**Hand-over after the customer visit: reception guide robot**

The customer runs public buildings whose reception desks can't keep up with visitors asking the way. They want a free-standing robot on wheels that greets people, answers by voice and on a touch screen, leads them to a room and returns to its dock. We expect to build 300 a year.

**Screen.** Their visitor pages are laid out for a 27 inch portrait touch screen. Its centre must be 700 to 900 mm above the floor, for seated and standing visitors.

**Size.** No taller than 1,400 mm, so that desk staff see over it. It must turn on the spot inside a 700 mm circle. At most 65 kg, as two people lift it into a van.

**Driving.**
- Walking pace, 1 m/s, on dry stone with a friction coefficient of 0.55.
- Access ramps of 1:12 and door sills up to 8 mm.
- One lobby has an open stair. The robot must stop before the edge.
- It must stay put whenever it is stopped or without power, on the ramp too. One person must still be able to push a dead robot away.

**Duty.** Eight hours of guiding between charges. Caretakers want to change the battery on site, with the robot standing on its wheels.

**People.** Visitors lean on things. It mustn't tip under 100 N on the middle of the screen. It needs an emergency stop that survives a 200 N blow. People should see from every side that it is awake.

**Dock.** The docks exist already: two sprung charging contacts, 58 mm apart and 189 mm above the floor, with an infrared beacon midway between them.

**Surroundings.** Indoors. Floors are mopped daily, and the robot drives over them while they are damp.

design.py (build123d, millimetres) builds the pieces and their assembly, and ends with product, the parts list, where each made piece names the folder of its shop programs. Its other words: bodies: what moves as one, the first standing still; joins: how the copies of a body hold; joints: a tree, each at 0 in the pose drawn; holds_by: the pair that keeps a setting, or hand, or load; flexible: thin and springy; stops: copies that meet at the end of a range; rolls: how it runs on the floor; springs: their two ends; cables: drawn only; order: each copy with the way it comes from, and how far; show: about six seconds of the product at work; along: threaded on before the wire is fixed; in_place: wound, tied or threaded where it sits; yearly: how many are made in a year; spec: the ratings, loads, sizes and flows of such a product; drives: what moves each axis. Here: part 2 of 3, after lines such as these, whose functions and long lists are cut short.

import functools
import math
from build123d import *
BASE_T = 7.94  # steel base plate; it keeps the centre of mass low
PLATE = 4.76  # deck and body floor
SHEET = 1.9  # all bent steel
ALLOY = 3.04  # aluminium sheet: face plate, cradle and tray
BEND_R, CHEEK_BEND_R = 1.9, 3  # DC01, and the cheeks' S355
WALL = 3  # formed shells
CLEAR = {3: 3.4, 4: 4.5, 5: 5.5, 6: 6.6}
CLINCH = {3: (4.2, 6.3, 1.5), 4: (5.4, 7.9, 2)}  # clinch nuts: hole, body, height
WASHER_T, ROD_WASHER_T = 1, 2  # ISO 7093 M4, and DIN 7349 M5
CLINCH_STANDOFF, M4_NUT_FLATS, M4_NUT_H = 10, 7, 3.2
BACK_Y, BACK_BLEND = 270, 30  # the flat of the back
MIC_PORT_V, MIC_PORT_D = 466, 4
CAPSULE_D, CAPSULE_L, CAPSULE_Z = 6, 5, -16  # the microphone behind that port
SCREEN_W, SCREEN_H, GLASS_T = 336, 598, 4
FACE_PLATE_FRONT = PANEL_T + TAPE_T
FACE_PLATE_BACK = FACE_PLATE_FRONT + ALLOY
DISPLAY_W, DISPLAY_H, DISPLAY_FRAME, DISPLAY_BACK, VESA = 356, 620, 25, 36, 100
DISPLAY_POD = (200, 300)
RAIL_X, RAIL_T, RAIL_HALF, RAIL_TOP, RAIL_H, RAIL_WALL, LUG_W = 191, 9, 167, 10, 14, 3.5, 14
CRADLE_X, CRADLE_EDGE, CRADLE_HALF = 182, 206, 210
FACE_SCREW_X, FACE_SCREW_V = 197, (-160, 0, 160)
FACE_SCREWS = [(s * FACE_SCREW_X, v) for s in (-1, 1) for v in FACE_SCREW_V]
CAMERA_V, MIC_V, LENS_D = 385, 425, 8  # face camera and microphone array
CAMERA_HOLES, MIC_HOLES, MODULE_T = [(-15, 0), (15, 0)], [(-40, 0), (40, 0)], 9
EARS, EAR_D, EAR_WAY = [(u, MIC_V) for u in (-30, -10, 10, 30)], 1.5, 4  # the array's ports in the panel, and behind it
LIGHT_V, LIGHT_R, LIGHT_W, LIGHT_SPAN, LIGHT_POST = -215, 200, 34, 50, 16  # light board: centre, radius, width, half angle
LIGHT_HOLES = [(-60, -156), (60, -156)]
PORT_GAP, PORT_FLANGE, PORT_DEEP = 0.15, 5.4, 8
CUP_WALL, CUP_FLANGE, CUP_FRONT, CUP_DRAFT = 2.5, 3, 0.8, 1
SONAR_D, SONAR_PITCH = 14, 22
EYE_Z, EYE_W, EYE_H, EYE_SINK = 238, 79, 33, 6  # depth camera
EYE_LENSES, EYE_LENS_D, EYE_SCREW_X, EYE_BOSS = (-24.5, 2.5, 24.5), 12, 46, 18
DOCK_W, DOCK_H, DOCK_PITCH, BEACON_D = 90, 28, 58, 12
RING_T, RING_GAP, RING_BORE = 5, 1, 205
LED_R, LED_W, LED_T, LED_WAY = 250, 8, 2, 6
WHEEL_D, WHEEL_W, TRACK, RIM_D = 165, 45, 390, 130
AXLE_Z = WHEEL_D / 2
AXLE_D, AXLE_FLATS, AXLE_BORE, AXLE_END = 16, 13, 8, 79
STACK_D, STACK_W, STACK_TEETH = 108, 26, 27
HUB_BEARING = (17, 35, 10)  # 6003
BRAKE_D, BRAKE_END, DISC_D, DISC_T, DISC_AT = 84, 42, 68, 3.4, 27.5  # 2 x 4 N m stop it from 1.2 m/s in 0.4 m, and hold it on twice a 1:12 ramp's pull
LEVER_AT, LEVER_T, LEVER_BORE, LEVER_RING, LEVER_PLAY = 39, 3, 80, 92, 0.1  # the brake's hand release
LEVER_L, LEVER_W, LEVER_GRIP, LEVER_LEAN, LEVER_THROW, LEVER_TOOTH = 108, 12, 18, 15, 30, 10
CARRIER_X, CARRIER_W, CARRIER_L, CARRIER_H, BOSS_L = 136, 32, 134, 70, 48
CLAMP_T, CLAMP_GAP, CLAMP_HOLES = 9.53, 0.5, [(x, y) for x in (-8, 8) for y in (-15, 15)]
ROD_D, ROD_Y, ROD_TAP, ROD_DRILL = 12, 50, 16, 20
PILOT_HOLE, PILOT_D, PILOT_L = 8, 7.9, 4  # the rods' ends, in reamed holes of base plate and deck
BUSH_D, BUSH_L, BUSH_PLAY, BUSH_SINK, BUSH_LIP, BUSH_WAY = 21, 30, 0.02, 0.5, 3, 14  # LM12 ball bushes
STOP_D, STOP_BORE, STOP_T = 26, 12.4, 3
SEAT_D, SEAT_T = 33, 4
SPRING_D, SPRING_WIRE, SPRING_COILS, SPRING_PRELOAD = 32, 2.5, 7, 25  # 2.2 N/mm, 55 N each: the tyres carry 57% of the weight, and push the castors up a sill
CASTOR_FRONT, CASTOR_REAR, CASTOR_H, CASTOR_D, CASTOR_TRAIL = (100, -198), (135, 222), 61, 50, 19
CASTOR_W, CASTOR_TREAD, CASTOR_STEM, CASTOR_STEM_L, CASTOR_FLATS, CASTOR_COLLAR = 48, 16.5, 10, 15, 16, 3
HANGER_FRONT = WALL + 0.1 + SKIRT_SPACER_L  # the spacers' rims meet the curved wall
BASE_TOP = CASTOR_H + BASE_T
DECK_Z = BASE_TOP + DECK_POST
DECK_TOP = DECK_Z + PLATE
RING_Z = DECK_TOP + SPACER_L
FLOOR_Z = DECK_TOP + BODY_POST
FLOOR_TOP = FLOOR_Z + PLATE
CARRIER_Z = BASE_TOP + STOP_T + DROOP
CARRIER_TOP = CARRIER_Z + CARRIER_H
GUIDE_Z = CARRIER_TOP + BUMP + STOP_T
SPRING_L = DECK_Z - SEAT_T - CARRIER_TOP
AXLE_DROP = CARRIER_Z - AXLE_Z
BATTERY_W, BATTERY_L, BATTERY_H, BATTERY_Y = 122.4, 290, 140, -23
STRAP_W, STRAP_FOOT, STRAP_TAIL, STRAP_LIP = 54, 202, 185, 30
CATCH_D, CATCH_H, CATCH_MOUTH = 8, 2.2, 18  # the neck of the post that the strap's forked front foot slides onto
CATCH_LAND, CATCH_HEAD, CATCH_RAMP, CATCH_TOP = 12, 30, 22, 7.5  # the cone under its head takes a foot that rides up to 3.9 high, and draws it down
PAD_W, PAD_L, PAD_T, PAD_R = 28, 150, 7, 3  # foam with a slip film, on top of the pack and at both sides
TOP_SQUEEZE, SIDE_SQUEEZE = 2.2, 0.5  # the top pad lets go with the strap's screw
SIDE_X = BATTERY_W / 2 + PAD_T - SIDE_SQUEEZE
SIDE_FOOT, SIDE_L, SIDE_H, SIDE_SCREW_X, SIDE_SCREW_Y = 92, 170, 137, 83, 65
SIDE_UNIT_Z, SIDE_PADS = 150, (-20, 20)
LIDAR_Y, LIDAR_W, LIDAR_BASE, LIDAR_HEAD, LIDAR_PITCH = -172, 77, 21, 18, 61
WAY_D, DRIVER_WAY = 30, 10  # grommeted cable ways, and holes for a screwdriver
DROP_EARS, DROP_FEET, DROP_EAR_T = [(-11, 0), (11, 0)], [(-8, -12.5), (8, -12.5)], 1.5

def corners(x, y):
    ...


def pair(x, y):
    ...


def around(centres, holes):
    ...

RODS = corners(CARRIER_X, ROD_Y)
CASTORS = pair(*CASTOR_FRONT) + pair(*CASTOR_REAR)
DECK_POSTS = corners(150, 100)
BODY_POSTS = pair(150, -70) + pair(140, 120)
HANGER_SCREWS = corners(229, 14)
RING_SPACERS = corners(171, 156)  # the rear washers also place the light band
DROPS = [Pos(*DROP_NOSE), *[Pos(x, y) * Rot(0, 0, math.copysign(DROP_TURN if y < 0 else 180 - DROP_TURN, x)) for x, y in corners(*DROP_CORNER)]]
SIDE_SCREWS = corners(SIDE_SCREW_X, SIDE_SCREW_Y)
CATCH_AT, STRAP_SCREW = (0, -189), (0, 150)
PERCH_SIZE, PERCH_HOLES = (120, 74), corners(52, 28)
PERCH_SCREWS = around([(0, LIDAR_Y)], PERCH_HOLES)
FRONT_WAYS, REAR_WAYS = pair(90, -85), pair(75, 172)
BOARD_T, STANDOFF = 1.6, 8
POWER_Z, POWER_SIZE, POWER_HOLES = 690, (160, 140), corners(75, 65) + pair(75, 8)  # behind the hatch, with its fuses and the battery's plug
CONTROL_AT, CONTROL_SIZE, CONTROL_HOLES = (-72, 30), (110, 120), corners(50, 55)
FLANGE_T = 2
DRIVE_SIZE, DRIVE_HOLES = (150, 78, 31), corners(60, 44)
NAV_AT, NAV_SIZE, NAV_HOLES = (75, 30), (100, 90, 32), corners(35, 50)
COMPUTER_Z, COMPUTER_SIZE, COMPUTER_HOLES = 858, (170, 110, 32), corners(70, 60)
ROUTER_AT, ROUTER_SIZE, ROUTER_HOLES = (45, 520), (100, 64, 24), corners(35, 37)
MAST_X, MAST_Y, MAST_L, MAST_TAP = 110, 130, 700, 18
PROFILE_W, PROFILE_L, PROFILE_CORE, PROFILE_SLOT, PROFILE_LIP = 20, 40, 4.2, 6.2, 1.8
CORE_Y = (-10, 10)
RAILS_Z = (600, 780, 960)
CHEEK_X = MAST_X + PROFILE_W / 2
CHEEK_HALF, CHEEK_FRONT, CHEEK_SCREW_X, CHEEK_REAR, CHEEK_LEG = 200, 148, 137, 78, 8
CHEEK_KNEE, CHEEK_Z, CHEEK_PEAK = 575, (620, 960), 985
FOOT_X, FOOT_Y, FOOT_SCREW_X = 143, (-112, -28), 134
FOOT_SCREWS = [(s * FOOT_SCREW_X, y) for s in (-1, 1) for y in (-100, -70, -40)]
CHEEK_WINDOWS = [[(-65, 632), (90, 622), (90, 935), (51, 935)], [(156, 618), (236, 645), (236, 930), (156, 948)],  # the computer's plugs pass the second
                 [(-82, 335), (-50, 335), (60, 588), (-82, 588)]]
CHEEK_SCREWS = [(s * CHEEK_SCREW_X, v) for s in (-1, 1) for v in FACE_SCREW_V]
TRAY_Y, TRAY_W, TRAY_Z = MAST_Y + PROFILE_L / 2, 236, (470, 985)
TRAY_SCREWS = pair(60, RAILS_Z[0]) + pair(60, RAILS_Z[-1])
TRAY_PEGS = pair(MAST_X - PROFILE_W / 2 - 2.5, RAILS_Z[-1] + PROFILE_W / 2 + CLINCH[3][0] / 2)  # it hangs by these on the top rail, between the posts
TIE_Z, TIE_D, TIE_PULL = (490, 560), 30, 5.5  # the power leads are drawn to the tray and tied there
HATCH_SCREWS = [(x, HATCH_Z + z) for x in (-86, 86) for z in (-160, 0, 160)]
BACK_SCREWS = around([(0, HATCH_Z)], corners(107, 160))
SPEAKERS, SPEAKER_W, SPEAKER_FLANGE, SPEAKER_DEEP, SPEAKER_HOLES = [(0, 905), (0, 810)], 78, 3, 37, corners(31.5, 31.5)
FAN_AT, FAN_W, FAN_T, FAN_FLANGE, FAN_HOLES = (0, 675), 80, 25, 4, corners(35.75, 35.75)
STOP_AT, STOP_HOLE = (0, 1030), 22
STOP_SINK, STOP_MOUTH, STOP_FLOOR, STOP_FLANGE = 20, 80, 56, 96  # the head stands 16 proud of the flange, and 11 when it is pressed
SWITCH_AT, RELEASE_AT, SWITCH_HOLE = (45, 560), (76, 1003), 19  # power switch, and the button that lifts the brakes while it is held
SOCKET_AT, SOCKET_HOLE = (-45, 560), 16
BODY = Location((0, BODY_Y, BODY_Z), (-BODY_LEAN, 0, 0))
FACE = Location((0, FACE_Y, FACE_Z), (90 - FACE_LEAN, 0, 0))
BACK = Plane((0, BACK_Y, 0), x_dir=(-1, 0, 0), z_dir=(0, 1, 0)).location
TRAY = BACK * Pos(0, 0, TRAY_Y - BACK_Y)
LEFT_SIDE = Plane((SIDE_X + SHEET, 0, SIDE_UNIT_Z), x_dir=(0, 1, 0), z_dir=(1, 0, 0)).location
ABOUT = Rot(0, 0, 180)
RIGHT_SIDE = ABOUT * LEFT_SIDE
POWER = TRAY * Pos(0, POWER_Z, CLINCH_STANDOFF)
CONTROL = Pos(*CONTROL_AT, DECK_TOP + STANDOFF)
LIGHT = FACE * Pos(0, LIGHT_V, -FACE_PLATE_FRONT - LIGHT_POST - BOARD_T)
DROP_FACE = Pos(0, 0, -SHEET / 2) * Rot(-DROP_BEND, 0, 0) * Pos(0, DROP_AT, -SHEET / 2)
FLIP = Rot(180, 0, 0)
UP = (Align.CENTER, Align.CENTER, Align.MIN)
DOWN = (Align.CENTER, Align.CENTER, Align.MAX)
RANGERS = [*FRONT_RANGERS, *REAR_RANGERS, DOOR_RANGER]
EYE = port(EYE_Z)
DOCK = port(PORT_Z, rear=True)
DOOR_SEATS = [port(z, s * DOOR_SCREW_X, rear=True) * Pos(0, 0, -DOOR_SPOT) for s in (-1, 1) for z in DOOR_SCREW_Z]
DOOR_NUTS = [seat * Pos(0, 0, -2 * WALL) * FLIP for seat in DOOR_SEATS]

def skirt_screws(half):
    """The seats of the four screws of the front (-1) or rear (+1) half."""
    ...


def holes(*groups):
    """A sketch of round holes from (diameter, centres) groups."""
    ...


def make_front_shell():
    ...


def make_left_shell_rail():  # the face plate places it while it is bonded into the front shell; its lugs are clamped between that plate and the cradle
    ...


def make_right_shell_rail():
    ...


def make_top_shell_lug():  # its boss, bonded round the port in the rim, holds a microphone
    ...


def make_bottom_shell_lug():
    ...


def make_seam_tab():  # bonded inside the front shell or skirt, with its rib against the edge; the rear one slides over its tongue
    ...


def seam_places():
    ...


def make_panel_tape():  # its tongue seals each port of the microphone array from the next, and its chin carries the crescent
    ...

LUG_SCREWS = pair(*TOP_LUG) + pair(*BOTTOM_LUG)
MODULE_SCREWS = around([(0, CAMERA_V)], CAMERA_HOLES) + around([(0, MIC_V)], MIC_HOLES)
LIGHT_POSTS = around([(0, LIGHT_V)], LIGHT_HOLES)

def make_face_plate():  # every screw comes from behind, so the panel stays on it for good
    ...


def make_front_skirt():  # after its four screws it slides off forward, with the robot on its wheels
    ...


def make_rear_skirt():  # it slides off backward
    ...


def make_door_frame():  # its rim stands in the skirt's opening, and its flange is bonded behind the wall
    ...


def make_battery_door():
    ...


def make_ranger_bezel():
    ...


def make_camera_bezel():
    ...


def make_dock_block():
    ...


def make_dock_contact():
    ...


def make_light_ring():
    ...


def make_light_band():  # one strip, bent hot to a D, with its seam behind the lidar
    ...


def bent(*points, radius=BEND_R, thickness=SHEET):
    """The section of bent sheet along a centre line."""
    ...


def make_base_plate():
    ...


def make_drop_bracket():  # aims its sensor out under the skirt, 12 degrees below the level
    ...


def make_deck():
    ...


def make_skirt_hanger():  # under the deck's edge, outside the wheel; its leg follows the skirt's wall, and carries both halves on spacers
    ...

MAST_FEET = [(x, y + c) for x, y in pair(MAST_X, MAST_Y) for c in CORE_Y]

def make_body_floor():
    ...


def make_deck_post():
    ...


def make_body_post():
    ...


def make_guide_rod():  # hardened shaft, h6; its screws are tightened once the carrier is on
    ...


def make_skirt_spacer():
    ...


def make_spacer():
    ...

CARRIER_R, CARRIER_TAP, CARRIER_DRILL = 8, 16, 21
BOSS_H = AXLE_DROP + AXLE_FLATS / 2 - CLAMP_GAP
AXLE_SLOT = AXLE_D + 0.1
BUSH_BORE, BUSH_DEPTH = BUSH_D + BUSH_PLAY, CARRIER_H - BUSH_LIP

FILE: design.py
def make_wheel_carrier():
    with BuildPart() as carrier:
        with BuildSketch():
            RectangleRounded(CARRIER_W, CARRIER_L, CARRIER_R)
        extrude(amount=CARRIER_H)
        Box(CARRIER_W, BOSS_L, BOSS_H, align=DOWN)
        with Locations((0, 0, AXLE_FLATS / 2 - AXLE_DROP)):  # the axle's flat bears on the floor of this slot
            Box(CARRIER_W, AXLE_SLOT, AXLE_FLATS, align=DOWN, mode=Mode.SUBTRACT)
        with Locations((0, -ROD_Y), (0, ROD_Y)):  # both bushes of a rod are bonded into one bore
            Hole(BUSH_WAY / 2)
            Cylinder(BUSH_BORE / 2, BUSH_DEPTH, align=UP, mode=Mode.SUBTRACT)
        mouths = [e for e in carrier.edges().filter_by(GeomType.CIRCLE) if abs(e.radius - BUSH_BORE / 2) < 0.01]
        chamfer(ShapeList(mouths).group_by(Axis.Z)[0], 0.5)
        with Locations(*[(x, y, -BOSS_H) for x, y in CLAMP_HOLES]):
            Cylinder(3, CARRIER_TAP, align=UP, mode=Mode.SUBTRACT)
            Cylinder(2.5, CARRIER_DRILL, align=UP, mode=Mode.SUBTRACT)
    return carrier.part


def make_axle_clamp():
    with BuildPart() as clamp:
        with BuildSketch():
            RectangleRounded(CARRIER_W, BOSS_L + 4, 5)
            add(holes((CLEAR[6], CLAMP_HOLES)), mode=Mode.SUBTRACT)
        extrude(amount=CLAMP_T)
    return clamp.part


def tube(outer, inner, length):
    with BuildPart() as ring:
        with BuildSketch():
            Circle(outer / 2)
            Circle(inner / 2, mode=Mode.SUBTRACT)
        extrude(amount=length)
    return ring.part


def make_stop_ring():
    return tube(STOP_D, STOP_BORE, STOP_T)


def make_suspension_spring():  # the room that its coils fill
    return tube(SPRING_D, SPRING_D - 2 * SPRING_WIRE, SPRING_L)


GUIDE_L, GUIDE_BORE = DECK_Z - GUIDE_Z, ROD_D + 0.2


def make_spring_guide():  # upper seat of the spring, and the bump stop
    with BuildPart() as guide:
        Cylinder(SEAT_D / 2, SEAT_T, align=UP)
        Cylinder(STOP_D / 2, GUIDE_L, align=UP)
        chamfer(guide.edges().sort_by(Axis.Z)[-1], 0.5)
        Hole(GUIDE_BORE / 2)
    return guide.part


def make_battery_wall():  # the left one takes the drive
    with BuildPart() as wall:
        with BuildSketch(Plane.XZ):
            add(bent((SIDE_FOOT - SIDE_X, SHEET / 2), (SHEET / 2, SHEET / 2), (SHEET / 2, SIDE_H)))
        extrude(amount=SIDE_L / 2, both=True)
        with Locations(*[(SIDE_SCREW_X - SIDE_X, s * SIDE_SCREW_Y) for s in (-1, 1)]):
            Hole(CLEAR[4] / 2)
        with BuildSketch(Plane((0, 0, SIDE_UNIT_Z - BASE_TOP), x_dir=(0, 1, 0), z_dir=(1, 0, 0))):
            add(holes((CLINCH[4][0], DRIVE_HOLES)))
        extrude(amount=SHEET, mode=Mode.SUBTRACT)
    return wall.part


def make_battery_strap():  # the pack is drawn out by the lip at its rear
    front, rear = [BATTERY_Y + s * (BATTERY_L / 2 + 0.5 + SHEET / 2) for s in (-1, 1)]
    low, high = SHEET / 2, BATTERY_H + PAD_T - TOP_SQUEEZE + SHEET / 2
    fork = CATCH_D / 2 + 0.3
    with BuildPart() as strap:
        with BuildSketch(Plane.YZ):
            add(bent((-STRAP_FOOT, low), (front, low), (front, high), (rear, high), (rear, low), (STRAP_TAIL, low), (STRAP_TAIL, STRAP_LIP)))
        extrude(amount=STRAP_W / 2, both=True)
        with BuildSketch():
            flank = [(fork, CATCH_AT[1]), (fork, CATCH_AT[1] - CATCH_D / 2 - 2), (CATCH_MOUTH / 2, -STRAP_FOOT)]
            Polygon(*[(-u, v) for u, v in flank], *reversed(flank), align=None)
            add(holes((2 * fork, [CATCH_AT]), (CLEAR[5], [STRAP_SCREW])))
        extrude(amount=SHEET, mode=Mode.SUBTRACT)
    return strap.part


CATCH_RIM = CATCH_H + (CATCH_HEAD - CATCH_LAND) / 2 * math.tan(math.radians(CATCH_RAMP))


def make_catch_post():
    bore, neck, head = CLEAR[4] / 2, CATCH_D / 2, CATCH_HEAD / 2
    with BuildPart() as catch:
        with BuildSketch(Plane.XZ):
            Polygon((bore, 0), (neck, 0), (neck, CATCH_H), (CATCH_LAND / 2, CATCH_H), (head, CATCH_RIM), (head, CATCH_TOP), (bore, CATCH_TOP), align=None)
        revolve(axis=Axis.Z)
    return catch.part


def make_battery_pad():
    with BuildPart() as pad:
        with BuildSketch():
            RectangleRounded(PAD_W, PAD_L, PAD_R)
        extrude(amount=PAD_T)
    return pad.part


LIDAR_HOLES = corners(LIDAR_PITCH / 2, LIDAR_PITCH / 2)


def make_lidar_plate():
    with BuildPart() as plate:
        with BuildSketch():
            RectangleRounded(*PERCH_SIZE, 6)
            add(holes((CLEAR[3], LIDAR_HOLES + PERCH_HOLES)), mode=Mode.SUBTRACT)
        extrude(amount=SHEET)
    return plate.part


# ================================================================ mast
@functools.cache
def mast_profile():
    """20 x 40 aluminium profile with six 6 mm slots and two core holes."""
    face, mouth, lip = PROFILE_W / 2, PROFILE_SLOT / 2, PROFILE_W / 2 - PROFILE_LIP
    slot = [(face, mouth), (lip, mouth), (lip, 5.5), (6.8, 5.5), (4, 2.7)]
    with BuildSketch() as profile:
        RectangleRounded(PROFILE_W, PROFILE_L, 1.5)
        for y in CORE_Y:
            with Locations(*[Pos(0, y) * Rot(0, 0, turn) for turn in (0, 180, math.copysign(90, y))]):
                Polygon(*slot, *[(u, -v) for u, v in reversed(slot)], align=None, mode=Mode.SUBTRACT)
            with Locations((0, y)):
                Circle(PROFILE_CORE / 2, mode=Mode.SUBTRACT)
        Polygon((8.2, -2.6), (8.2, 2.6), (5.6, 2.6), (2.4, 5.8), (-2.4, 5.8), (-5.6, 2.6), (-8.2, 2.6), (-8.2, -2.6), (-5.6, -2.6), (-2.4, -5.8),
                (2.4, -5.8), (5.6, -2.6), align=None, mode=Mode.SUBTRACT)
    return profile.sketch


RAIL_HOLES = [(y, z - FLOOR_TOP) for y in CORE_Y for z in RAILS_Z]
CROSS_L = 2 * MAST_X - PROFILE_W


def make_mast_post():
    with BuildPart() as mast:
        extrude(mast_profile(), amount=MAST_L)
        extrude(holes((5, [(0, y) for y in CORE_Y])), amount=MAST_TAP, mode=Mode.SUBTRACT)
        with BuildSketch(Plane.YZ):
            add(holes((CLEAR[5], RAIL_HOLES)))
        extrude(amount=PROFILE_W, both=True, mode=Mode.SUBTRACT)
    return mast.part


def make_cross_rail():
    with BuildPart() as rail:
        extrude(mast_profile(), amount=CROSS_L)
        with BuildSketch(Plane.XY, Plane.XY.offset(CROSS_L - MAST_TAP)):
            add(holes((5, [(0, y) for y in CORE_Y])))
        extrude(amount=MAST_TAP, mode=Mode.SUBTRACT)
    return rail.part


CRADLE_BACK = DISPLAY_BACK + ALLOY
CRADLE_FRONT = FACE_PLATE_BACK + RAIL_T


def make_display_cradle():
    x, low, high = CRADLE_X + ALLOY / 2, ALLOY / 2, CRADLE_BACK - CRADLE_FRONT - ALLOY / 2
    with BuildPart() as cradle:
        with BuildSketch(Plane((0, 0, -CRADLE_FRONT), x_dir=(1, 0, 0), z_dir=(0, 1, 0))):
            add(bent((-CRADLE_EDGE, low), (-x, low), (-x, high), (x, high), (x, low), (CRADLE_EDGE, low), radius=ALLOY, thickness=ALLOY))
        extrude(amount=CRADLE_HALF, both=True)
        with BuildSketch():
            with Locations((0, -128), (0, 128)):
                RectangleRounded(200, 104, 15)
            add(holes((CLEAR[4], corners(VESA / 2, VESA / 2)), (CLINCH[4][0], CHEEK_SCREWS), (CLEAR[3], FACE_SCREWS)))  # VESA 100
        extrude(amount=-CRADLE_BACK, mode=Mode.SUBTRACT)
    return cradle.part


def make_left_cheek():  # braces the mast to the body floor, and joins it to the cradle in front and the rear shell behind
    mid, rear = CHEEK_X + SHEET / 2, BACK_Y - WALL
    low, high = [(FACE * Pos(0, v, -CRADLE_BACK - CHEEK_LEG)).position for v in (-CHEEK_HALF, CHEEK_HALF)]
    with BuildPart() as cheek:
        with BuildSketch(Plane.YZ.offset(CHEEK_X)):
            Polygon((low.Y, low.Z), *[(y, FLOOR_TOP + CHEEK_LEG) for y in FOOT_Y], (MAST_Y - PROFILE_L, CHEEK_KNEE), (TRAY_Y, CHEEK_KNEE),
                    *[(rear - CHEEK_LEG, z) for z in CHEEK_Z], (TRAY_Y, CHEEK_PEAK), (high.Y, high.Z), align=None)
            for window in CHEEK_WINDOWS:
                with BuildLine():
                    FilletPolyline(*window, radius=12, close=True)
                make_face(mode=Mode.SUBTRACT)
            add(holes((CLEAR[5] + 0.5, [(MAST_Y + y, z) for y in CORE_Y for z in RAILS_Z])), mode=Mode.SUBTRACT)
        extrude(amount=SHEET)
        with BuildSketch(Plane(FACE * Rot(90, 0, 0))):
            add(bent((mid, -CRADLE_BACK - CHEEK_LEG - 1), (mid, -CRADLE_BACK - SHEET / 2), (CHEEK_FRONT, -CRADLE_BACK - SHEET / 2), radius=CHEEK_BEND_R))
        extrude(amount=CHEEK_HALF, both=True)
        with BuildSketch(Plane.XY.offset(CHEEK_Z[0])):
            add(bent((mid, rear - CHEEK_LEG - 1), (mid, rear - SHEET / 2), (CHEEK_REAR, rear - SHEET / 2), radius=CHEEK_BEND_R))
        extrude(amount=CHEEK_Z[1] - CHEEK_Z[0], dir=(0, 0, 1))
        with BuildSketch(Plane.XZ.offset(-FOOT_Y[0])):
            add(bent((mid, FLOOR_TOP + CHEEK_LEG), (mid, FLOOR_TOP + SHEET / 2), (FOOT_X, FLOOR_TOP + SHEET / 2), radius=CHEEK_BEND_R))
        extrude(amount=FOOT_Y[1] - FOOT_Y[0], dir=(0, 1, 0))
        with BuildSketch(Plane.XY.offset(FLOOR_TOP + SHEET)):
            add(holes((CLEAR[5], [p for p in FOOT_SCREWS if p[0] > 0])))
        with BuildSketch(Plane(FACE).offset(-CRADLE_BACK)):
            add(holes((CLEAR[5], [(CHEEK_SCREW_X, v) for v in FACE_SCREW_V])))
        with BuildSketch(Plane(BACK).offset(-WALL)):
            add(holes((CLINCH[4][0], [p for p in HATCH_SCREWS + BACK_SCREWS if p[0] < 0])))
        extrude(amount=-SHEET, mode=Mode.SUBTRACT)
    return cheek.part


def make_right_cheek():
    with BuildPart() as cheek:
        add(mirror(make_left_cheek(), Plane.YZ, mode=Mode.PRIVATE))
    return cheek.part


UNIT_SCREWS = around([(0, COMPUTER_Z)], COMPUTER_HOLES) + around([ROUTER_AT], ROUTER_HOLES)
POWER_POSTS = around([(0, POWER_Z)], POWER_HOLES)


def make_computer_tray():
    with BuildPart() as tray:
        with BuildSketch():
            with Locations((0, TRAY_Z[0])):
                RectangleRounded(TRAY_W, TRAY_Z[1] - TRAY_Z[0], 8, align=(Align.CENTER, Align.MIN))
            add(holes((CLEAR[4], TRAY_SCREWS), (CLINCH[4][0], UNIT_SCREWS), (CLINCH[3][0], POWER_POSTS + TRAY_PEGS)), mode=Mode.SUBTRACT)
            with Locations(*around([(-REAR_WAYS[1][0], z) for z in TIE_Z], pair(7, 0))):
                RectangleRounded(9, 6, 1, mode=Mode.SUBTRACT)
            with Locations((0, COMPUTER_Z)):
                RectangleRounded(150, 80, 12, mode=Mode.SUBTRACT)
            with Locations((0, POWER_Z)):
                RectangleRounded(120, 120, 12, mode=Mode.SUBTRACT)
        extrude(amount=ALLOY)
    return tray.part


# ================================================================ circuit boards
def bare_board(size, mounts):
    with BuildPart() as board:
        with BuildSketch():
            RectangleRounded(*size, 3)
            add(holes((3.2, mounts)), mode=Mode.SUBTRACT)
        extrude(amount=BOARD_T)
    return board.part


def make_power_board():
    return bare_board(POWER_SIZE, POWER_HOLES)


def make_control_board():
    return bare_board(CONTROL_SIZE, CONTROL_HOLES)


def make_light_board():
    with BuildPart() as board:
        with BuildSketch() as outline:
            SlotArc(CenterArc((0, 0), LIGHT_R, -90 - LIGHT_SPAN, 2 * LIGHT_SPAN, mode=Mode.PRIVATE), LIGHT_W)
            with Locations((0, -170)):
                RectangleRounded(136, 44, 6)
            add(holes((3.2, LIGHT_HOLES)), mode=Mode.SUBTRACT)
        extrude(amount=BOARD_T)
    return board.part


# ================================================================ bought: hub motor (z is its axis, the axle points to -z)
HUB_SIDE, HUB_WALL = WHEEL_W / 2, 3
HUB_SEAT = HUB_SIDE - 1.5 - HUB_BEARING[2]
MAGNET_D = STACK_D + 7


def make_hub_motor_stator():
    with BuildPart() as stator:
        with BuildSketch():
            Circle(STACK_D / 2)
            with PolarLocations(STACK_D / 2 - 9, STACK_TEETH):
                Rectangle(14, 4.5, mode=Mode.SUBTRACT)
            Circle(32, mode=Mode.SUBTRACT)
        extrude(amount=STACK_W / 2, both=True)
        Cylinder(33, 4)
        Cylinder(11, 2 * HUB_SEAT)
        Cylinder(HUB_BEARING[0] / 2, 2 * HUB_SIDE - 4)
        Cylinder(AXLE_D / 2, AXLE_END, align=DOWN)
        with Locations(*[(0, s * (AXLE_FLATS + AXLE_D) / 2, CARRIER_X + CARRIER_W / 2 - TRACK / 2) for s in (-1, 1)]):
            Box(AXLE_D, AXLE_D, AXLE_END, align=DOWN, mode=Mode.SUBTRACT)
        Cylinder(AXLE_BORE / 2, AXLE_END, align=DOWN, mode=Mode.SUBTRACT)
    return stator.part


def make_hub_motor_winding():
    with BuildPart() as winding:
        with PolarLocations(STACK_D / 2 - 9, STACK_TEETH):
            Box(13, 4, STACK_W + 1)
        with Locations(*[(0, 0, s * (STACK_W / 2 + 2)) for s in (-1, 1)]):
            Cylinder(STACK_D / 2 - 2, 4)
            Cylinder(STACK_D / 2 - 16, 4, mode=Mode.SUBTRACT)
    return winding.part


def make_hub_motor_encoder():
    return tube(56, 22, 5)


def make_hub_motor_bearing():  # both rings as one, turning with the wheel
    return tube(HUB_BEARING[1], HUB_BEARING[0] + 0.06, HUB_BEARING[2])


def make_hub_motor_magnets():
    return tube(MAGNET_D, STACK_D + 1, STACK_W)


def make_hub_motor_rotor():
    seat = HUB_BEARING[1] / 2
    with BuildPart() as rotor:
        with BuildSketch(Plane.XZ):
            Polygon((0, HUB_SIDE), (0, HUB_SIDE - 1.5), (seat, HUB_SIDE - 1.5), (seat, HUB_SEAT), (seat + 4, HUB_SEAT), (seat + 8, HUB_SIDE - HUB_WALL),
                    (MAGNET_D / 2, HUB_SIDE - HUB_WALL), (MAGNET_D / 2, HUB_WALL - HUB_SIDE), (RIM_D / 2, HUB_WALL - HUB_SIDE), (RIM_D / 2, HUB_SIDE), align=None)
        revolve(axis=Axis.Z)
    return rotor.part


def make_hub_motor_cover():
    seat = HUB_BEARING[1] / 2
    with BuildPart() as cover:
        with BuildSketch(Plane.XZ):
            Polygon((11, -HUB_SIDE), (RIM_D / 2, -HUB_SIDE), (RIM_D / 2, HUB_WALL - HUB_SIDE), (seat + 8, HUB_WALL - HUB_SIDE), (seat + 4, -HUB_SEAT),
                    (seat, -HUB_SEAT), (seat, 1.5 - HUB_SIDE), (11, 1.5 - HUB_SIDE), align=None)
        revolve(axis=Axis.Z)
    return cover.part


def lever_tooth(angle, grow=0):
    """A sector inside the lever's bore: its tooth, or the recess in the brake that ends its throw."""
    with BuildSketch() as tooth:
        Polygon((0, 0), *reversed(pair(LEVER_BORE * math.tan(math.radians(angle / 2)), LEVER_BORE)), align=None)
        Circle(LEVER_BORE / 2 + 1, mode=Mode.INTERSECT)
        Circle(LEVER_BORE / 2 - 3 - grow, mode=Mode.SUBTRACT)
    return tooth.sketch


def make_hub_motor_brake():  # springs press its armature on the disc until the coil is fed; drawn in one, released
    face, room, gap = -HUB_SIDE - 0.7, DISC_D / 2 + 1, DISC_T / 2 + 0.3
    with BuildPart() as brake:
        with BuildSketch(Plane.XZ):
            Polygon((AXLE_D / 2, -BRAKE_END), (BRAKE_D / 2, -BRAKE_END), (BRAKE_D / 2, face), (16, face), (16, gap - DISC_AT), (room, gap - DISC_AT),
                    (room, -gap - DISC_AT), (AXLE_D / 2, -gap - DISC_AT), align=None)
        revolve(axis=Axis.Z)
        with BuildSketch(Plane.XY.offset(-LEVER_AT)):
            Circle(BRAKE_D)
            Circle(LEVER_BORE / 2 - LEVER_PLAY, mode=Mode.SUBTRACT)
            add(lever_tooth(LEVER_TOOTH + LEVER_THROW, LEVER_PLAY))
        extrude(amount=LEVER_T / 2 + LEVER_PLAY, both=True, mode=Mode.SUBTRACT)
    return brake.part


def make_hub_motor_brake_lever():  # turned back, it holds the armature off the disc and stays there; its cams and detent lie inside
    with BuildPart() as lever:
        with BuildSketch(Plane.XY.offset(-LEVER_AT)):
            Circle(LEVER_RING / 2)
            Rectangle(LEVER_W, LEVER_L, align=(Align.CENTER, Align.MIN))
            Circle(LEVER_BORE / 2, mode=Mode.SUBTRACT)
            add(lever_tooth(LEVER_TOOTH))
        extrude(amount=LEVER_T / 2, both=True)
        with Locations((0, LEVER_L, -LEVER_AT - LEVER_T / 2)):
            Cylinder(LEVER_W / 2 + 1, LEVER_GRIP, align=UP)
    return lever.part


def make_hub_motor_brake_disc():
    with BuildPart() as disc:
        with Locations((0, 0, -DISC_AT)):
            Cylinder(DISC_D / 2, DISC_T)
            Cylinder(15, DISC_AT - HUB_SIDE, align=UP)
        Hole(11)
    return disc.part


def make_tyre():
    with BuildPart() as tyre:
        Cylinder(WHEEL_D / 2, WHEEL_W)
        fillet(tyre.edges().filter_by(GeomType.CIRCLE), 10)
        Hole(RIM_D / 2)
        with Locations((0, 0, -7), (0, 0, 7)):
            Torus(WHEEL_D / 2, 1.5, mode=Mode.SUBTRACT)
    return tyre.part


# ================================================================ bought: twin-wheel castor (z = 0 seats on the base plate, it trails toward +x)
CASTOR_AXLE = CASTOR_D / 2 - CASTOR_H
CASTOR_PIN, CASTOR_PIN_L = 8, 25.5
CASTOR_GAP = CASTOR_W - 2 * CASTOR_TREAD


def make_castor_mount():
    with BuildPart() as mount:
        Cylinder(CASTOR_STEM / 2, CASTOR_STEM_L, align=UP)
        chamfer(mount.edges().sort_by(Axis.Z)[-1], 1)
        with BuildSketch():
            RegularPolygon(CASTOR_FLATS / 2, 6, major_radius=False)
        extrude(amount=-CASTOR_COLLAR)
        Cylinder(CASTOR_PIN / 2, CASTOR_PIN_L, align=DOWN)
    return mount.part


def make_castor_hood():
    with BuildPart() as hood:
        with BuildSketch(Plane.XZ):
            with Locations((CASTOR_TRAIL, CASTOR_AXLE)):
                Circle(CASTOR_D / 2 + 3)
                Rectangle(3 * CASTOR_D, 3 * CASTOR_D, rotation=35, align=(Align.CENTER, Align.MAX), mode=Mode.SUBTRACT)
        extrude(amount=CASTOR_W / 2 - 0.5, both=True)
        with Locations((0, 0, -CASTOR_COLLAR - 0.2)):
            Cylinder(CASTOR_GAP / 2 + 1.5, CASTOR_D / 2, align=DOWN)
        with Locations(*[Location((CASTOR_TRAIL, s * (CASTOR_W + CASTOR_GAP) / 4, CASTOR_AXLE), (90, 0, 0)) for s in (-1, 1)]):
            Cylinder(CASTOR_D / 2 + 1, CASTOR_TREAD, mode=Mode.SUBTRACT)
        with Locations(Location((CASTOR_TRAIL, 0, CASTOR_AXLE), (90, 0, 0))):
            Cylinder(0.3 * CASTOR_D, CASTOR_GAP)
            Cylinder(3, CASTOR_W - 8)
        Cylinder(CASTOR_PIN / 2 + 0.1, CASTOR_PIN_L + 0.2, align=DOWN, mode=Mode.SUBTRACT)
    return hood.part


def castor_wheel(side):
    with BuildPart() as wheel:
        with Locations(Location((CASTOR_TRAIL, side * CASTOR_W / 2, CASTOR_AXLE), (-90 * side, 0, 0))):
            Cylinder(CASTOR_D / 2, CASTOR_TREAD - 0.3, align=DOWN)
            fillet(wheel.edges().filter_by(GeomType.CIRCLE), 2.5)
            Cylinder(0.36 * CASTOR_D, 1.5, align=DOWN, mode=Mode.SUBTRACT)
            Cylinder(0.12 * CASTOR_D, 3, align=DOWN)
        with Locations(Location((CASTOR_TRAIL, 0, CASTOR_AXLE), (90, 0, 0))):
            Cylinder(3.1, CASTOR_W - 7.8, mode=Mode.SUBTRACT)
    return wheel.part


def make_castor_left_wheel():
    return castor_wheel(-1)


def make_castor_right_wheel():
    return castor_wheel(1)


# ================================================================ bought: electrics
def make_battery():
    with BuildPart() as battery:
        Box(BATTERY_W, BATTERY_L, BATTERY_H, align=UP)
        fillet(battery.edges(), 4)
        with Locations(*[(x, BATTERY_L / 2 + 4, BATTERY_H - 28) for x in (-38, 38)]):  # power and data sockets
            Box(20, 8, 12)
    return battery.part


def cased_unit(size, mounts):  # finned case with a flange along both long sides and sockets in both ends
    length, width, height = size
    with BuildPart() as unit:
        with BuildSketch():
            RectangleRounded(length, width + 20, 3)
            add(holes((CLEAR[4], mounts)), mode=Mode.SUBTRACT)
        extrude(amount=FLANGE_T)
        with BuildSketch():
            RectangleRounded(length, width, 3)
        extrude(amount=height)
        with Locations((0, 0, height)):
            with GridLocations(0, 8, 1, int(width // 8) - 1):
                Box(length, 4.5, 4, align=DOWN, mode=Mode.SUBTRACT)
        with Locations((0, 0, height / 2)):
            with GridLocations(length, width / 3, 2, 3):
                Box(6, 14, 11)
    return unit.part


def socket(size, end, k):
    """The mouth of socket k (-1, 0, 1) in one end of a cased unit."""
    return end * (size[0] / 2 + 3), k * size[1] / 3, size[2] / 2


def make_servo_drive():
    return cased_unit(DRIVE_SIZE, DRIVE_HOLES)


def make_navigation_computer():
    return cased_unit(NAV_SIZE, NAV_HOLES)


def make_interface_computer():
    return cased_unit(COMPUTER_SIZE, COMPUTER_HOLES)


def make_router():
    with BuildPart() as router:
        add(cased_unit(ROUTER_SIZE, ROUTER_HOLES))
        with Locations(*[Location((x, ROUTER_SIZE[1] / 2, 14), (-90, 0, 0)) for x in (-18, 18)]):  # antennas
            Cylinder(4, 60, align=UP)
    return router.part


def make_lidar_base():
    with BuildPart() as base:
        with BuildSketch():
            RectangleRounded(LIDAR_W, LIDAR_W, 10)
        extrude(amount=LIDAR_BASE)
        Cylinder(6, LIDAR_BASE + 10, align=UP)
        extrude(holes((3, LIDAR_HOLES)), amount=6, mode=Mode.SUBTRACT)
    return base.part


def make_lidar_head():
    with BuildPart() as head:
        Cylinder(LIDAR_W / 2 - 4, LIDAR_HEAD - 0.2, align=UP)
        fillet(head.edges().sort_by(Axis.Z)[-1], 3)
        Cylinder(6.05, 10, align=UP, mode=Mode.SUBTRACT)
        with Locations(*[Location((x, 8 - LIDAR_W / 2, LIDAR_HEAD / 2 - 0.5), (90, 0, 0)) for x in (-7, 7)]):  # emitter and receiver
            Cylinder(5, 8, align=UP, mode=Mode.SUBTRACT)
    return head.part


def make_depth_camera():
    with BuildPart() as camera:
        with Locations((0, 0, -PORT_DEEP)):
            Box(80, 20, 20, align=DOWN)
        with BuildSketch(Plane.XY.offset(-EYE_BOSS)):
            RectangleRounded(2 * EYE_SCREW_X + 10, 12, 3)
            add(holes((3.2, pair(EYE_SCREW_X, 0))), mode=Mode.SUBTRACT)
        extrude(amount=-2)
        with Locations(*[(x, 0, -PORT_DEEP) for x in EYE_LENSES]):
            Cylinder(EYE_LENS_D / 2, PORT_DEEP - EYE_SINK + 0.5, align=UP)
        chamfer(camera.edges().group_by(Axis.Z)[-1], 0.4)
    return camera.part


def make_ultrasonic_ranger():
    with BuildPart() as ranger:
        with Locations((0, 0, -PORT_DEEP)):
            Box(42, 20, 12, align=DOWN)
            with Locations(*pair(SONAR_PITCH / 2, 0)):
                Cylinder(SONAR_D / 2, PORT_DEEP + 0.7, align=UP)
    return ranger.part


def make_dock_receiver():
    with BuildPart() as receiver:
        Cylinder(BEACON_D / 2, CUP_WALL, align=UP)
        Cylinder(BEACON_D / 2 + 3, 10, align=DOWN)
    return receiver.part


def make_drop_sensor():
    with BuildPart() as sensor:
        with BuildSketch():
            SlotOverall(29, 7)
            add(holes((3.2, DROP_EARS)), mode=Mode.SUBTRACT)
        extrude(amount=-DROP_EAR_T)
        Box(14, 10, 7.5, align=DOWN)
        Cylinder(3.5, 8, align=DOWN)
    return sensor.part

def make_display():
    with BuildPart() as display:
        with Locations((0, 0, -GLASS_T)):
            Box(DISPLAY_W, DISPLAY_H, DISPLAY_FRAME - GLASS_T, align=DOWN)
            Box(*DISPLAY_POD, DISPLAY_BACK - GLASS_T, align=DOWN)
        fillet(display.edges().filter_by(Axis.Z), 3)
        with BuildSketch(Plane.XY.offset(-DISPLAY_BACK)):
            add(holes((4, corners(VESA / 2, VESA / 2))))
        extrude(amount=8, mode=Mode.SUBTRACT)
    return display.part


def make_touch_screen():
    with BuildPart() as screen:
        Box(SCREEN_W, SCREEN_H, GLASS_T, align=DOWN)
    return screen.part


def module(length, width, mounts):
    with BuildPart() as block:
        Box(length, width, MODULE_T, align=DOWN)
        fillet(block.edges().filter_by(Axis.Z), 3)
        with Locations(*mounts):
            Hole(CLEAR[3] / 2)
    return block.part


def make_face_camera():
    with BuildPart() as camera:
        add(module(40, 22, CAMERA_HOLES))
        Cylinder(LENS_D / 2, FACE_PLATE_BACK - 0.3, align=UP)
    return camera.part


def make_microphone_array():
    with BuildPart() as array:
        add(module(92, 18, MIC_HOLES))
        with Locations(*[(u, 0) for u, _ in EARS]):
            Cylinder(EAR_D / 2, 1, align=DOWN, mode=Mode.SUBTRACT)
    return array.part


def make_intercom_microphone():
    with BuildPart() as capsule:
        Cylinder(CAPSULE_D / 2, CAPSULE_L, align=DOWN)
    return capsule.part


def make_led_strip():
    return tube(2 * LED_R + LED_W, 2 * LED_R - LED_W, LED_T)


def make_speaker():
    with BuildPart() as speaker:
        with BuildSketch():
            RectangleRounded(SPEAKER_W, SPEAKER_W, 7)
            add(holes((4.2, SPEAKER_HOLES)), mode=Mode.SUBTRACT)
        extrude(amount=-SPEAKER_FLANGE)
        with Locations((0, 0, -SPEAKER_FLANGE)):
            Cone(20, 36, 20, align=DOWN)
        with Locations((0, 0, -SPEAKER_DEEP)):
            Cylinder(25, 14, align=UP)
        Cone(10, 34, 16, align=DOWN, mode=Mode.SUBTRACT)
    return speaker.part


def make_fan_frame():
    with BuildPart() as frame:
        with BuildSketch(Plane.XY, Plane.XY.offset(FAN_FLANGE - FAN_T)):
            RectangleRounded(FAN_W, FAN_W, 4)
            add(holes((4.3, FAN_HOLES)), mode=Mode.SUBTRACT)
        extrude(amount=-FAN_FLANGE)
        with Locations(*FAN_HOLES):
            Cylinder(4, FAN_T, align=DOWN)
            Hole(2.15)
        Cylinder(FAN_W / 2 - 0.3, FAN_T, align=DOWN)
        Hole(FAN_W / 2 - 1.8)
        for turn in (0, 90):
            Box(FAN_W - 2, 4, 3, rotation=(0, 0, turn), align=DOWN)
        Cylinder(17, 3, align=DOWN)
        Cylinder(4, 18, align=DOWN)
    return frame.part


def make_fan_rotor():
    with BuildPart() as rotor:
        with Locations((0, 0, -13.2)):
            with PolarLocations(26, 7):
                Box(20, 1.2, 18, rotation=(45, 0, 0))
            Cylinder(17.5, 20)
        Cylinder(4.05, 18.2, align=DOWN, mode=Mode.SUBTRACT)
    return rotor.part


def panel_unit(d, collar_d, collar_h, deep):
    with BuildPart() as unit:
        Cylinder(collar_d / 2, collar_h, align=UP)
        fillet(unit.edges().sort_by(Axis.Z)[-1], 1)
        Cylinder(d / 2, deep, align=DOWN)
    return unit.part


def make_stop_button_body():
    with BuildPart() as body:
        add(panel_unit(STOP_HOLE, 29.5, 11, 13))
        with Locations((0, 0, 11)):
            Cylinder(9.15, 6, align=DOWN, mode=Mode.SUBTRACT)
    return body.part


def make_stop_button_head():
    with BuildPart() as head:
        with Locations((0, 0, 20)):
            Cylinder(20, 19, align=UP)
            fillet(head.edges().sort_by(Axis.Z)[-1], 9.5)
            Cylinder(9, 10, align=DOWN)
    return head.part


def make_stop_button_nut():
    with BuildPart() as ring:
        with BuildSketch(Plane.XY.offset(-2)):
            Circle(14.5)
            with PolarLocations(14.5, 12):
                Circle(1.45, mode=Mode.SUBTRACT)
            Circle(STOP_HOLE / 2, mode=Mode.SUBTRACT)
        extrude(amount=-6)
    return ring.part


def make_stop_button_contacts():
    with BuildPart() as contacts:
        with Locations((0, 0, -13)):
            Box(29.5, 29.5, 6, align=DOWN)
            Box(20, 38, 34, align=DOWN)
    return contacts.part


def make_power_switch():  # drawn in one with its button
    with BuildPart() as switch:
        add(panel_unit(SWITCH_HOLE, 22, 2, 34))
        Cylinder(7.5, 3.5, align=UP)
    return switch.part


def make_brake_release_button():  # the same barrel, without a latch
    return make_power_switch()


def make_charge_socket():  # plus, minus, and a pin that the charger's plug joins to minus
    with BuildPart() as plug:
        add(panel_unit(SOCKET_HOLE, 19, 6, 14))
        with Locations((0, 0, 6)):
            Cylinder(6.3, 10, align=DOWN, mode=Mode.SUBTRACT)
        with Locations((0, 0, -4)):
            with PolarLocations(3.8, 3, start_angle=-90):
                Cylinder(1, 7, align=UP)
    return plug.part


# ================================================================ bought: small parts
def make_ball_bush():
    with BuildPart() as bush:
        Cylinder(BUSH_D / 2, BUSH_L, align=UP)
        chamfer(bush.edges().filter_by(GeomType.CIRCLE), 0.4)
        with Locations(*[(0, 0, z) for z in (3.5, BUSH_L - 4.8)]):  # ring grooves
            add(tube(BUSH_D + 1, BUSH_D - 1, 1.3), mode=Mode.SUBTRACT)
        Hole(ROD_D / 2 + 0.02)
    return bush.part


def make_grommet():
    with BuildPart() as grommet:
        Cylinder(WAY_D / 2, PLATE, align=UP)
        with Locations((0, 0, -1), (0, 0, PLATE + 1)):
            Cylinder(WAY_D / 2 + 2, 2)
        Hole(WAY_D / 2 - 2)
    return grommet.part


def make_slot_nut():  # its sprung ball, pressed in by the slot's floor, keeps it where it is put
    with BuildPart() as slot_nut:
        with BuildSketch(Plane.YZ.offset(-5)):
            Polygon((-5, 0), (-5, -1.3), (-2.8, -3.6), (2.8, -3.6), (5, -1.3), (5, 0), (2.9, 0), (2.9, 1), (-2.9, 1), (-2.9, 0), align=None)
        extrude(amount=15, dir=(1, 0, 0))
        with Locations((7, 0, -2.7)):
            Sphere(1.5)
        Hole(2)
    return slot_nut.part


def nut(d, flats, height):
    with BuildPart() as hexagon:
        with BuildSketch():
            RegularPolygon(flats / 2, 6, major_radius=False)
            Circle(d / 2, mode=Mode.SUBTRACT)
        extrude(amount=height)
    return hexagon.part


def clinch_nut(d):
    hole, across, high = CLINCH[d]
    with BuildPart() as clinch:
        Cylinder(across / 2, high, align=UP)
        Cylinder(hole / 2, 0.9, align=DOWN)
        Hole(d / 2)
    return clinch.part


def make_cable_tie():
    r, strap = TIE_D / 2, 1.2
    with BuildPart() as tie:
        with BuildSketch():
            for radius, mode in ((r + strap, Mode.ADD), (r, Mode.SUBTRACT)):
                Circle(radius, mode=mode)
                Rectangle(radius, radius, align=(Align.MAX, Align.MIN), mode=mode)
        extrude(amount=1.8, both=True)
        with Locations((-r - strap / 2, r + 2.3)):
            Box(6.4, 4.6, 6.2)
    return tie.part


def make_standoff():
    with BuildPart() as standoff:
        add(nut(3, 5.5, STANDOFF))
        with Locations((0, 0, 2)):
            Cylinder(1.5, 8, align=DOWN)
    return standoff.part


HEADS = {("cap", 6): (10, 6, 5), ("cap", 5): (8.5, 5, 4), ("button", 4): (7.6, 2.2, 2.5), ("button", 3): (5.7, 1.65, 2), ("pan", 2.9): (5.5, 2.4, 1.8)}


@functools.cache
def screw(kind, d, length):
    across, high, key = HEADS[kind, d]
    with BuildPart() as body:
        Cylinder(across / 2, high, align=UP)
        fillet(body.edges().sort_by(Axis.Z)[-1], 0.5 if kind == "cap" else 0.75 * high)
        Cylinder(d / 2, length, align=DOWN)
        with BuildSketch(Plane.XY.offset(high)):
            RegularPolygon(key / 2, 6, major_radius=False)
        extrude(amount=-0.6 * high, mode=Mode.SUBTRACT)
    return body.part


# ================================================================ assembly
def at(points, z, frame=Location(), turn=Location()):
    return [frame * Pos(x, y, z) * turn for x, y in points]


def copies(piece, *places):
    return [place * piece for group in places for place in group]


SIDES = {"left": 1, "right": -1}
HUBS = [Plane((s * TRACK / 2, 0, AXLE_Z), x_dir=(0, s, 0), z_dir=(s, 0, 0)).location for s in SIDES.values()]
CARRIERS = [(s * CARRIER_X, 0) for s in SIDES.values()]
CLAMP_Z = AXLE_Z - AXLE_FLATS / 2 - CLAMP_T
BRAKES, LEVERS = [[hub * Rot(0, 0, -s * lean) for hub, s in zip(HUBS, SIDES.values())] for lean in (LEVER_LEAN + LEVER_THROW / 2, LEVER_LEAN)]
SWIVELS = at(CASTORS, CASTOR_H, turn=Rot(0, 0, 90))
SKIRT_SCREWS = sorted(skirt_screws(-1) + skirt_screws(1), key=lambda seat: seat.position.X < 0)
LIDAR = Pos(0, LIDAR_Y, DECK_TOP + STANDOFF + SHEET)
NAV = Pos(*NAV_AT, DECK_TOP)
COMPUTER, ROUTER = TRAY * Pos(0, COMPUTER_Z, ALLOY), TRAY * Pos(*ROUTER_AT, ALLOY) * ABOUT
CAMERA, MICROPHONES = at([(0, CAMERA_V), (0, MIC_V)], -FACE_PLATE_BACK, FACE)
CAPSULE = FACE * Pos(0, MIC_PORT_V, CAPSULE_Z)
WELL, SWITCH, RELEASE, SOCKET = at([STOP_AT, SWITCH_AT, RELEASE_AT, SOCKET_AT], 0, BACK)
STOP = WELL * Pos(0, 0, -STOP_SINK)
BRACKETS = [Pos(0, 0, CASTOR_H) * place for place in DROPS]
DROP_SENSORS = [place * DROP_FACE for place in BRACKETS]
FAN = BACK * Pos(*FAN_AT, -WALL)
PADS = [Pos(0, BATTERY_Y, BASE_TOP + BATTERY_H - TOP_SQUEEZE), *[side * Pos(0, y, -SHEET - PAD_T) * Rot(0, 0, 90) for side in (LEFT_SIDE, RIGHT_SIDE) for y in SIDE_PADS]]
RAIL_SCREWS = [Pos(s * (CHEEK_X + SHEET), MAST_Y + y, z) * Rot(0, s * 90, 0) for s in SIDES.values() for y in CORE_Y for z in RAILS_Z]

if __name__ == "__main__":
    m3x6, m3x10, m6x20 = screw("button", 3, 6), screw("button", 3, 10), screw("cap", 6, 20)
    m4x8, m4x10, m4x12 = [screw("button", 4, length) for length in (8, 10, 12)]
    m4_lock_nut, m4_clinch_nut, washer, clinch_standoff = nut(4, M4_NUT_FLATS, 5), clinch_nut(4), tube(12, 4.3, WASHER_T), tube(CLINCH[3][0], 3, CLINCH_STANDOFF)
    assembly = Compound(children=[
        Pos(0, 0, CASTOR_H) * make_base_plate(),  # Base plate-1
        *copies(make_castor_mount(), SWIVELS),  # Castor mount
        *copies(make_castor_hood(), SWIVELS),  # Castor hood
        *copies(make_castor_left_wheel(), SWIVELS),  # Castor left wheel
        *copies(make_castor_right_wheel(), SWIVELS),  # Castor right wheel
        *copies(make_drop_bracket(), BRACKETS),  # Drop bracket
        *copies(m3x10, *[at(DROP_FEET, BASE_T, place) for place in BRACKETS]),  # Bracket screw
        *copies(make_drop_sensor(), DROP_SENSORS),  # Drop sensor
        *copies(m3x6, *[at(DROP_EARS, -DROP_EAR_T, place, FLIP) for place in DROP_SENSORS]),  # Drop sensor screw
        *copies(make_spacer(), at(RING_SPACERS, DECK_TOP)),  # Spacer
        *copies(m4x12, at(RING_SPACERS, DECK_Z, turn=FLIP)),  # Spacer screw
        *copies(make_battery_wall(), [Rot(0, 0, a) * Pos(SIDE_X, 0, BASE_TOP) for a in (0, 180)]),  # Battery wall
        *copies(m4x8, at(SIDE_SCREWS, BASE_TOP + SHEET)),  # Wall screw
        *copies(m4_clinch_nut, at(DRIVE_HOLES, -SHEET, LEFT_SIDE, FLIP)),  # Wall nut
        Pos(0, BATTERY_Y, BASE_TOP) * make_battery(),  # Battery-1
        *copies(make_battery_pad(), PADS),  # Battery pad
        Pos(0, 0, BASE_TOP) * make_battery_strap(),  # Battery strap-1
        Pos(*STRAP_SCREW, BASE_TOP + SHEET) * m4x10,  # Strap screw-1
        Pos(*CATCH_AT, BASE_TOP) * make_catch_post(),  # Catch post-1
        Pos(*CATCH_AT, BASE_TOP + CATCH_TOP) * screw("button", 4, 14),  # Catch screw-1
        LEFT_SIDE * make_servo_drive(),  # Servo drive-1
        *copies(screw("button", 4, 6), at(DRIVE_HOLES, FLANGE_T, LEFT_SIDE)),  # Drive screw, thread lock
        *copies(make_standoff(), at(CONTROL_HOLES, -STANDOFF, CONTROL)),  # Standoff
        POWER * make_power_board(),  # Power board-1
        CONTROL * make_control_board(),  # Control board-1
        *copies(m3x6, at(POWER_HOLES, BOARD_T, POWER), at(CONTROL_HOLES, BOARD_T, CONTROL), at(LIGHT_HOLES, 0, LIGHT, FLIP)),  # Board screw
        *copies(make_guide_rod(), at(RODS, BASE_TOP - PILOT_L)),  # Guide rod
        *copies(tube(15, 5.3, ROD_WASHER_T), at(RODS, CASTOR_H, turn=FLIP), at(RODS, DECK_TOP)),  # Rod washer
        *copies(screw("cap", 5, 16), at(RODS, CASTOR_H - ROD_WASHER_T, turn=FLIP), at(RODS, DECK_TOP + ROD_WASHER_T)),  # Rod screw
        *copies(make_deck_post(), at(DECK_POSTS, BASE_TOP)),  # Deck post
        *copies(m6x20, at(DECK_POSTS, CASTOR_H, turn=FLIP)),  # Base screw
        *copies(make_stop_ring(), at(RODS, BASE_TOP), at(RODS, GUIDE_Z - STOP_T)),  # Stop ring
        *copies(make_wheel_carrier(), at(CARRIERS, CARRIER_Z)),  # Wheel carrier
        *copies(make_ball_bush(), at(RODS, CARRIER_Z + BUSH_DEPTH - BUSH_L), at(RODS, CARRIER_Z + BUSH_SINK)),  # Ball bush
        *copies(make_axle_clamp(), at(CARRIERS, CLAMP_Z)),  # Axle clamp
        *copies(m6x20, at(around(CARRIERS, CLAMP_HOLES), CLAMP_Z, turn=FLIP)),  # Clamp screw
        *copies(make_hub_motor_stator(), HUBS),  # Hub motor stator
        *copies(make_hub_motor_winding(), HUBS),  # Hub motor winding
        *copies(make_hub_motor_encoder(), [p * Pos(0, 0, 4) for p in HUBS]),  # Hub motor encoder
        *copies(make_hub_motor_bearing(), [p * turn * Pos(0, 0, HUB_SEAT) for p in HUBS for turn in (Location(), FLIP)]),  # Hub motor bearing
        *copies(make_hub_motor_magnets(), [p * Pos(0, 0, -STACK_W / 2) for p in HUBS]),  # Hub motor magnets
        *copies(make_hub_motor_rotor(), HUBS),  # Hub motor rotor
        *copies(make_hub_motor_cover(), HUBS),  # Hub motor cover
        *copies(make_hub_motor_brake(), BRAKES),  # Hub motor brake
        *copies(make_hub_motor_brake_lever(), LEVERS),  # Hub motor brake lever
        *copies(make_hub_motor_brake_disc(), HUBS),  # Hub motor brake disc
        *copies(make_tyre(), HUBS),  # Tyre
        *copies(make_suspension_spring(), at(RODS, CARRIER_TOP)),  # Suspension spring
        *copies(make_spring_guide(), at(RODS, DECK_Z, turn=FLIP)),  # Spring guide
        Pos(0, 0, DECK_Z) * make_deck(),  # Deck-1
        *copies(m6x20, at(DECK_POSTS, DECK_TOP)),  # Deck screw
        *copies(make_grommet(), at(FRONT_WAYS + REAR_WAYS, DECK_Z), at(REAR_WAYS, FLOOR_Z)),  # Grommet
        *copies(make_body_post(), at(BODY_POSTS, DECK_TOP)),  # Body post
        *copies(m6x20, at(BODY_POSTS, DECK_Z, turn=FLIP), at(BODY_POSTS, FLOOR_TOP)),  # Body post screw
        *copies(make_standoff(), at(PERCH_SCREWS, DECK_TOP)),  # Lidar standoff
        LIDAR * Pos(0, 0, -SHEET) * make_lidar_plate(),  # Lidar plate-1
        LIDAR * make_lidar_base(),  # Lidar base-1
        LIDAR * Pos(0, 0, LIDAR_BASE + 0.2) * make_lidar_head(),  # Lidar head-1
        *copies(m3x6, at(LIDAR_HOLES, -SHEET, LIDAR, FLIP)),  # Lidar screw
        *copies(m3x6, at(PERCH_HOLES, 0, LIDAR)),  # Lidar plate screw
        NAV * make_navigation_computer(),  # Navigation computer-1
        *copies(m4x8, at(NAV_HOLES, FLANGE_T, NAV)),  # Navigation screw
        *copies(make_skirt_hanger(), [Location(), ABOUT]),  # Skirt hanger
        *copies(m4x8, at(HANGER_SCREWS, DECK_Z - ALLOY, turn=FLIP)),  # Hanger screw
        *copies(make_skirt_spacer(), [seat * Pos(0, 0, -HANGER_FRONT) for seat in SKIRT_SCREWS]),  # Skirt spacer
        *copies(m4x8, [seat * Pos(0, 0, -HANGER_FRONT - ALLOY) * FLIP for seat in SKIRT_SCREWS]),  # Skirt spacer screw
        Location() * make_front_skirt(),  # Front skirt-1
        Location() * make_rear_skirt(),  # Rear skirt-1
        *copies(washer, SKIRT_SCREWS),  # Skirt washer
        *copies(m4x10, [seat * Pos(0, 0, WASHER_T) for seat in SKIRT_SCREWS]),  # Skirt screw
        Location() * make_door_frame(),  # Door frame-1
        *copies(nut(4, M4_NUT_FLATS, M4_NUT_H), DOOR_NUTS),  # Door nut
        Location() * make_battery_door(),  # Battery door-1
        *copies(m4x12, DOOR_SEATS),  # Door screw
        *copies(make_ranger_bezel(), RANGERS),  # Ranger bezel
        *copies(make_ultrasonic_ranger(), RANGERS),  # Ultrasonic ranger
        EYE * make_camera_bezel(),  # Camera bezel-1
        EYE * make_depth_camera(),  # Depth camera-1
        *copies(screw("pan", 2.9, 9.5), at(pair(EYE_SCREW_X, 0), -EYE_BOSS - 2, EYE, FLIP)),  # Depth camera screw
        DOCK * make_dock_block(),  # Dock block-1
        *copies(make_dock_contact(), at(pair(DOCK_PITCH / 2, 0), CUP_FRONT, DOCK)),  # Dock contact
        *copies(nut(5, 8, 4.7), *[at(pair(DOCK_PITCH / 2, 0), CUP_FRONT - CUP_WALL - z, DOCK, FLIP) for z in (0, 4.7)]),  # Contact nut
        DOCK * Pos(0, 0, CUP_FRONT - CUP_WALL) * make_dock_receiver(),  # Dock receiver-1
        Pos(0, 0, RING_Z) * make_light_ring(),  # Light ring-1
        Pos(0, 0, RING_Z + RING_T) * make_light_band(),  # Light band-1
        *copies(washer, at(RING_SPACERS, RING_Z + RING_T)),  # Ring washer
        *copies(m4x12, at(RING_SPACERS, RING_Z + RING_T + WASHER_T)),  # Ring screw
        Pos(0, 0, FLOOR_Z) * make_body_floor(),  # Body floor-1
        Pos(0, 0, FLOOR_Z - LED_T) * make_led_strip(),  # LED strip-1
        *copies(make_mast_post(), at(pair(MAST_X, MAST_Y), FLOOR_TOP)),  # Mast post
        *copies(screw("cap", 5, 20), at(MAST_FEET, FLOOR_Z, turn=FLIP)),  # Mast screw
        *copies(make_cross_rail(), [Pos(-CROSS_L / 2, MAST_Y, z) * Rot(0, 90, 0) for z in RAILS_Z]),  # Cross rail
        Location() * make_left_cheek(),  # Left cheek-1
        Location() * make_right_cheek(),  # Right cheek-1
        *copies(m4_clinch_nut, at(sorted(HATCH_SCREWS + BACK_SCREWS), -WALL - SHEET, BACK, FLIP)),  # Cheek nut
        *copies(screw("cap", 5, 35), RAIL_SCREWS),  # Rail screw
        *copies(m4x8, at(FOOT_SCREWS, FLOOR_TOP + SHEET)),  # Foot screw
        FACE * make_display_cradle(),  # Display cradle-1
        *copies(m4_clinch_nut, at(CHEEK_SCREWS, -DISPLAY_BACK, FACE)),  # Cradle nut
        *copies(m4x8, at(CHEEK_SCREWS, -CRADLE_BACK - SHEET, FACE, FLIP)),  # Cradle screw
        FACE * make_display(),  # Display-1
        FACE * make_touch_screen(),  # Touch screen-1
        *copies(m4x10, at(corners(VESA / 2, VESA / 2), -CRADLE_BACK, FACE, FLIP)),  # Display screw
        TRAY * make_computer_tray(),  # Computer tray-1
        *copies(make_slot_nut(), at(TRAY_SCREWS, -PROFILE_LIP, TRAY)),  # Slot nut
        *copies(m4_clinch_nut, at(UNIT_SCREWS, 0, TRAY, FLIP)),  # Tray nut
        *copies(clinch_standoff, at(POWER_POSTS, 0, TRAY), at(TRAY_PEGS, ALLOY, TRAY, FLIP)),  # Tray standoff
        *copies(m4x8, at(TRAY_SCREWS, ALLOY, TRAY)),  # Tray screw
        *copies(make_cable_tie(), [Pos(REAR_WAYS[1][0], TRAY_Y + math.sqrt(TIE_D ** 2 / 4 - 2.5 ** 2), z) for z in TIE_Z]),  # Cable tie
        COMPUTER * make_interface_computer(),  # Interface computer-1
        ROUTER * make_router(),  # Router-1
        *copies(m4x8, at(UNIT_SCREWS, ALLOY + FLANGE_T, TRAY)),  # Computer screw
        BODY * make_front_shell(),  # Front shell-1
        FACE * make_left_shell_rail(),  # Left shell rail-1
        FACE * make_right_shell_rail(),  # Right shell rail-1
        FACE * make_top_shell_lug(),  # Top shell lug-1
        CAPSULE * make_intercom_microphone(),  # Intercom microphone-1
        FACE * make_bottom_shell_lug(),  # Bottom shell lug-1
        *copies(make_seam_tab(), seam_places()),  # Seam tab
        FACE * Pos(0, 0, -FACE_PLATE_BACK) * make_face_plate(),  # Face plate-1
        *copies(clinch_standoff, at(FACE_SCREWS + LUG_SCREWS, -FACE_PLATE_FRONT, FACE, FLIP)),  # Face standoff
        *copies(m3x10, at(FACE_SCREWS, -CRADLE_FRONT - ALLOY, FACE, FLIP)),  # Face screw
        *copies(m3x10, at(LUG_SCREWS, -CRADLE_FRONT, FACE, FLIP)),  # Lug screw
        CAMERA * make_face_camera(),  # Face camera-1
        MICROPHONES * make_microphone_array(),  # Microphone array-1
        *copies(tube(CLINCH[3][0], 3, LIGHT_POST), at(LIGHT_POSTS, -FACE_PLATE_FRONT, FACE, FLIP)),  # Light standoff
        LIGHT * make_light_board(),  # Light board-1
        *copies(screw("button", 3, 12), at(MODULE_SCREWS, -FACE_PLATE_BACK - MODULE_T, FACE, FLIP)),  # Module screw
        FACE * Pos(0, 0, -FACE_PLATE_FRONT) * make_panel_tape(),  # Panel tape-1
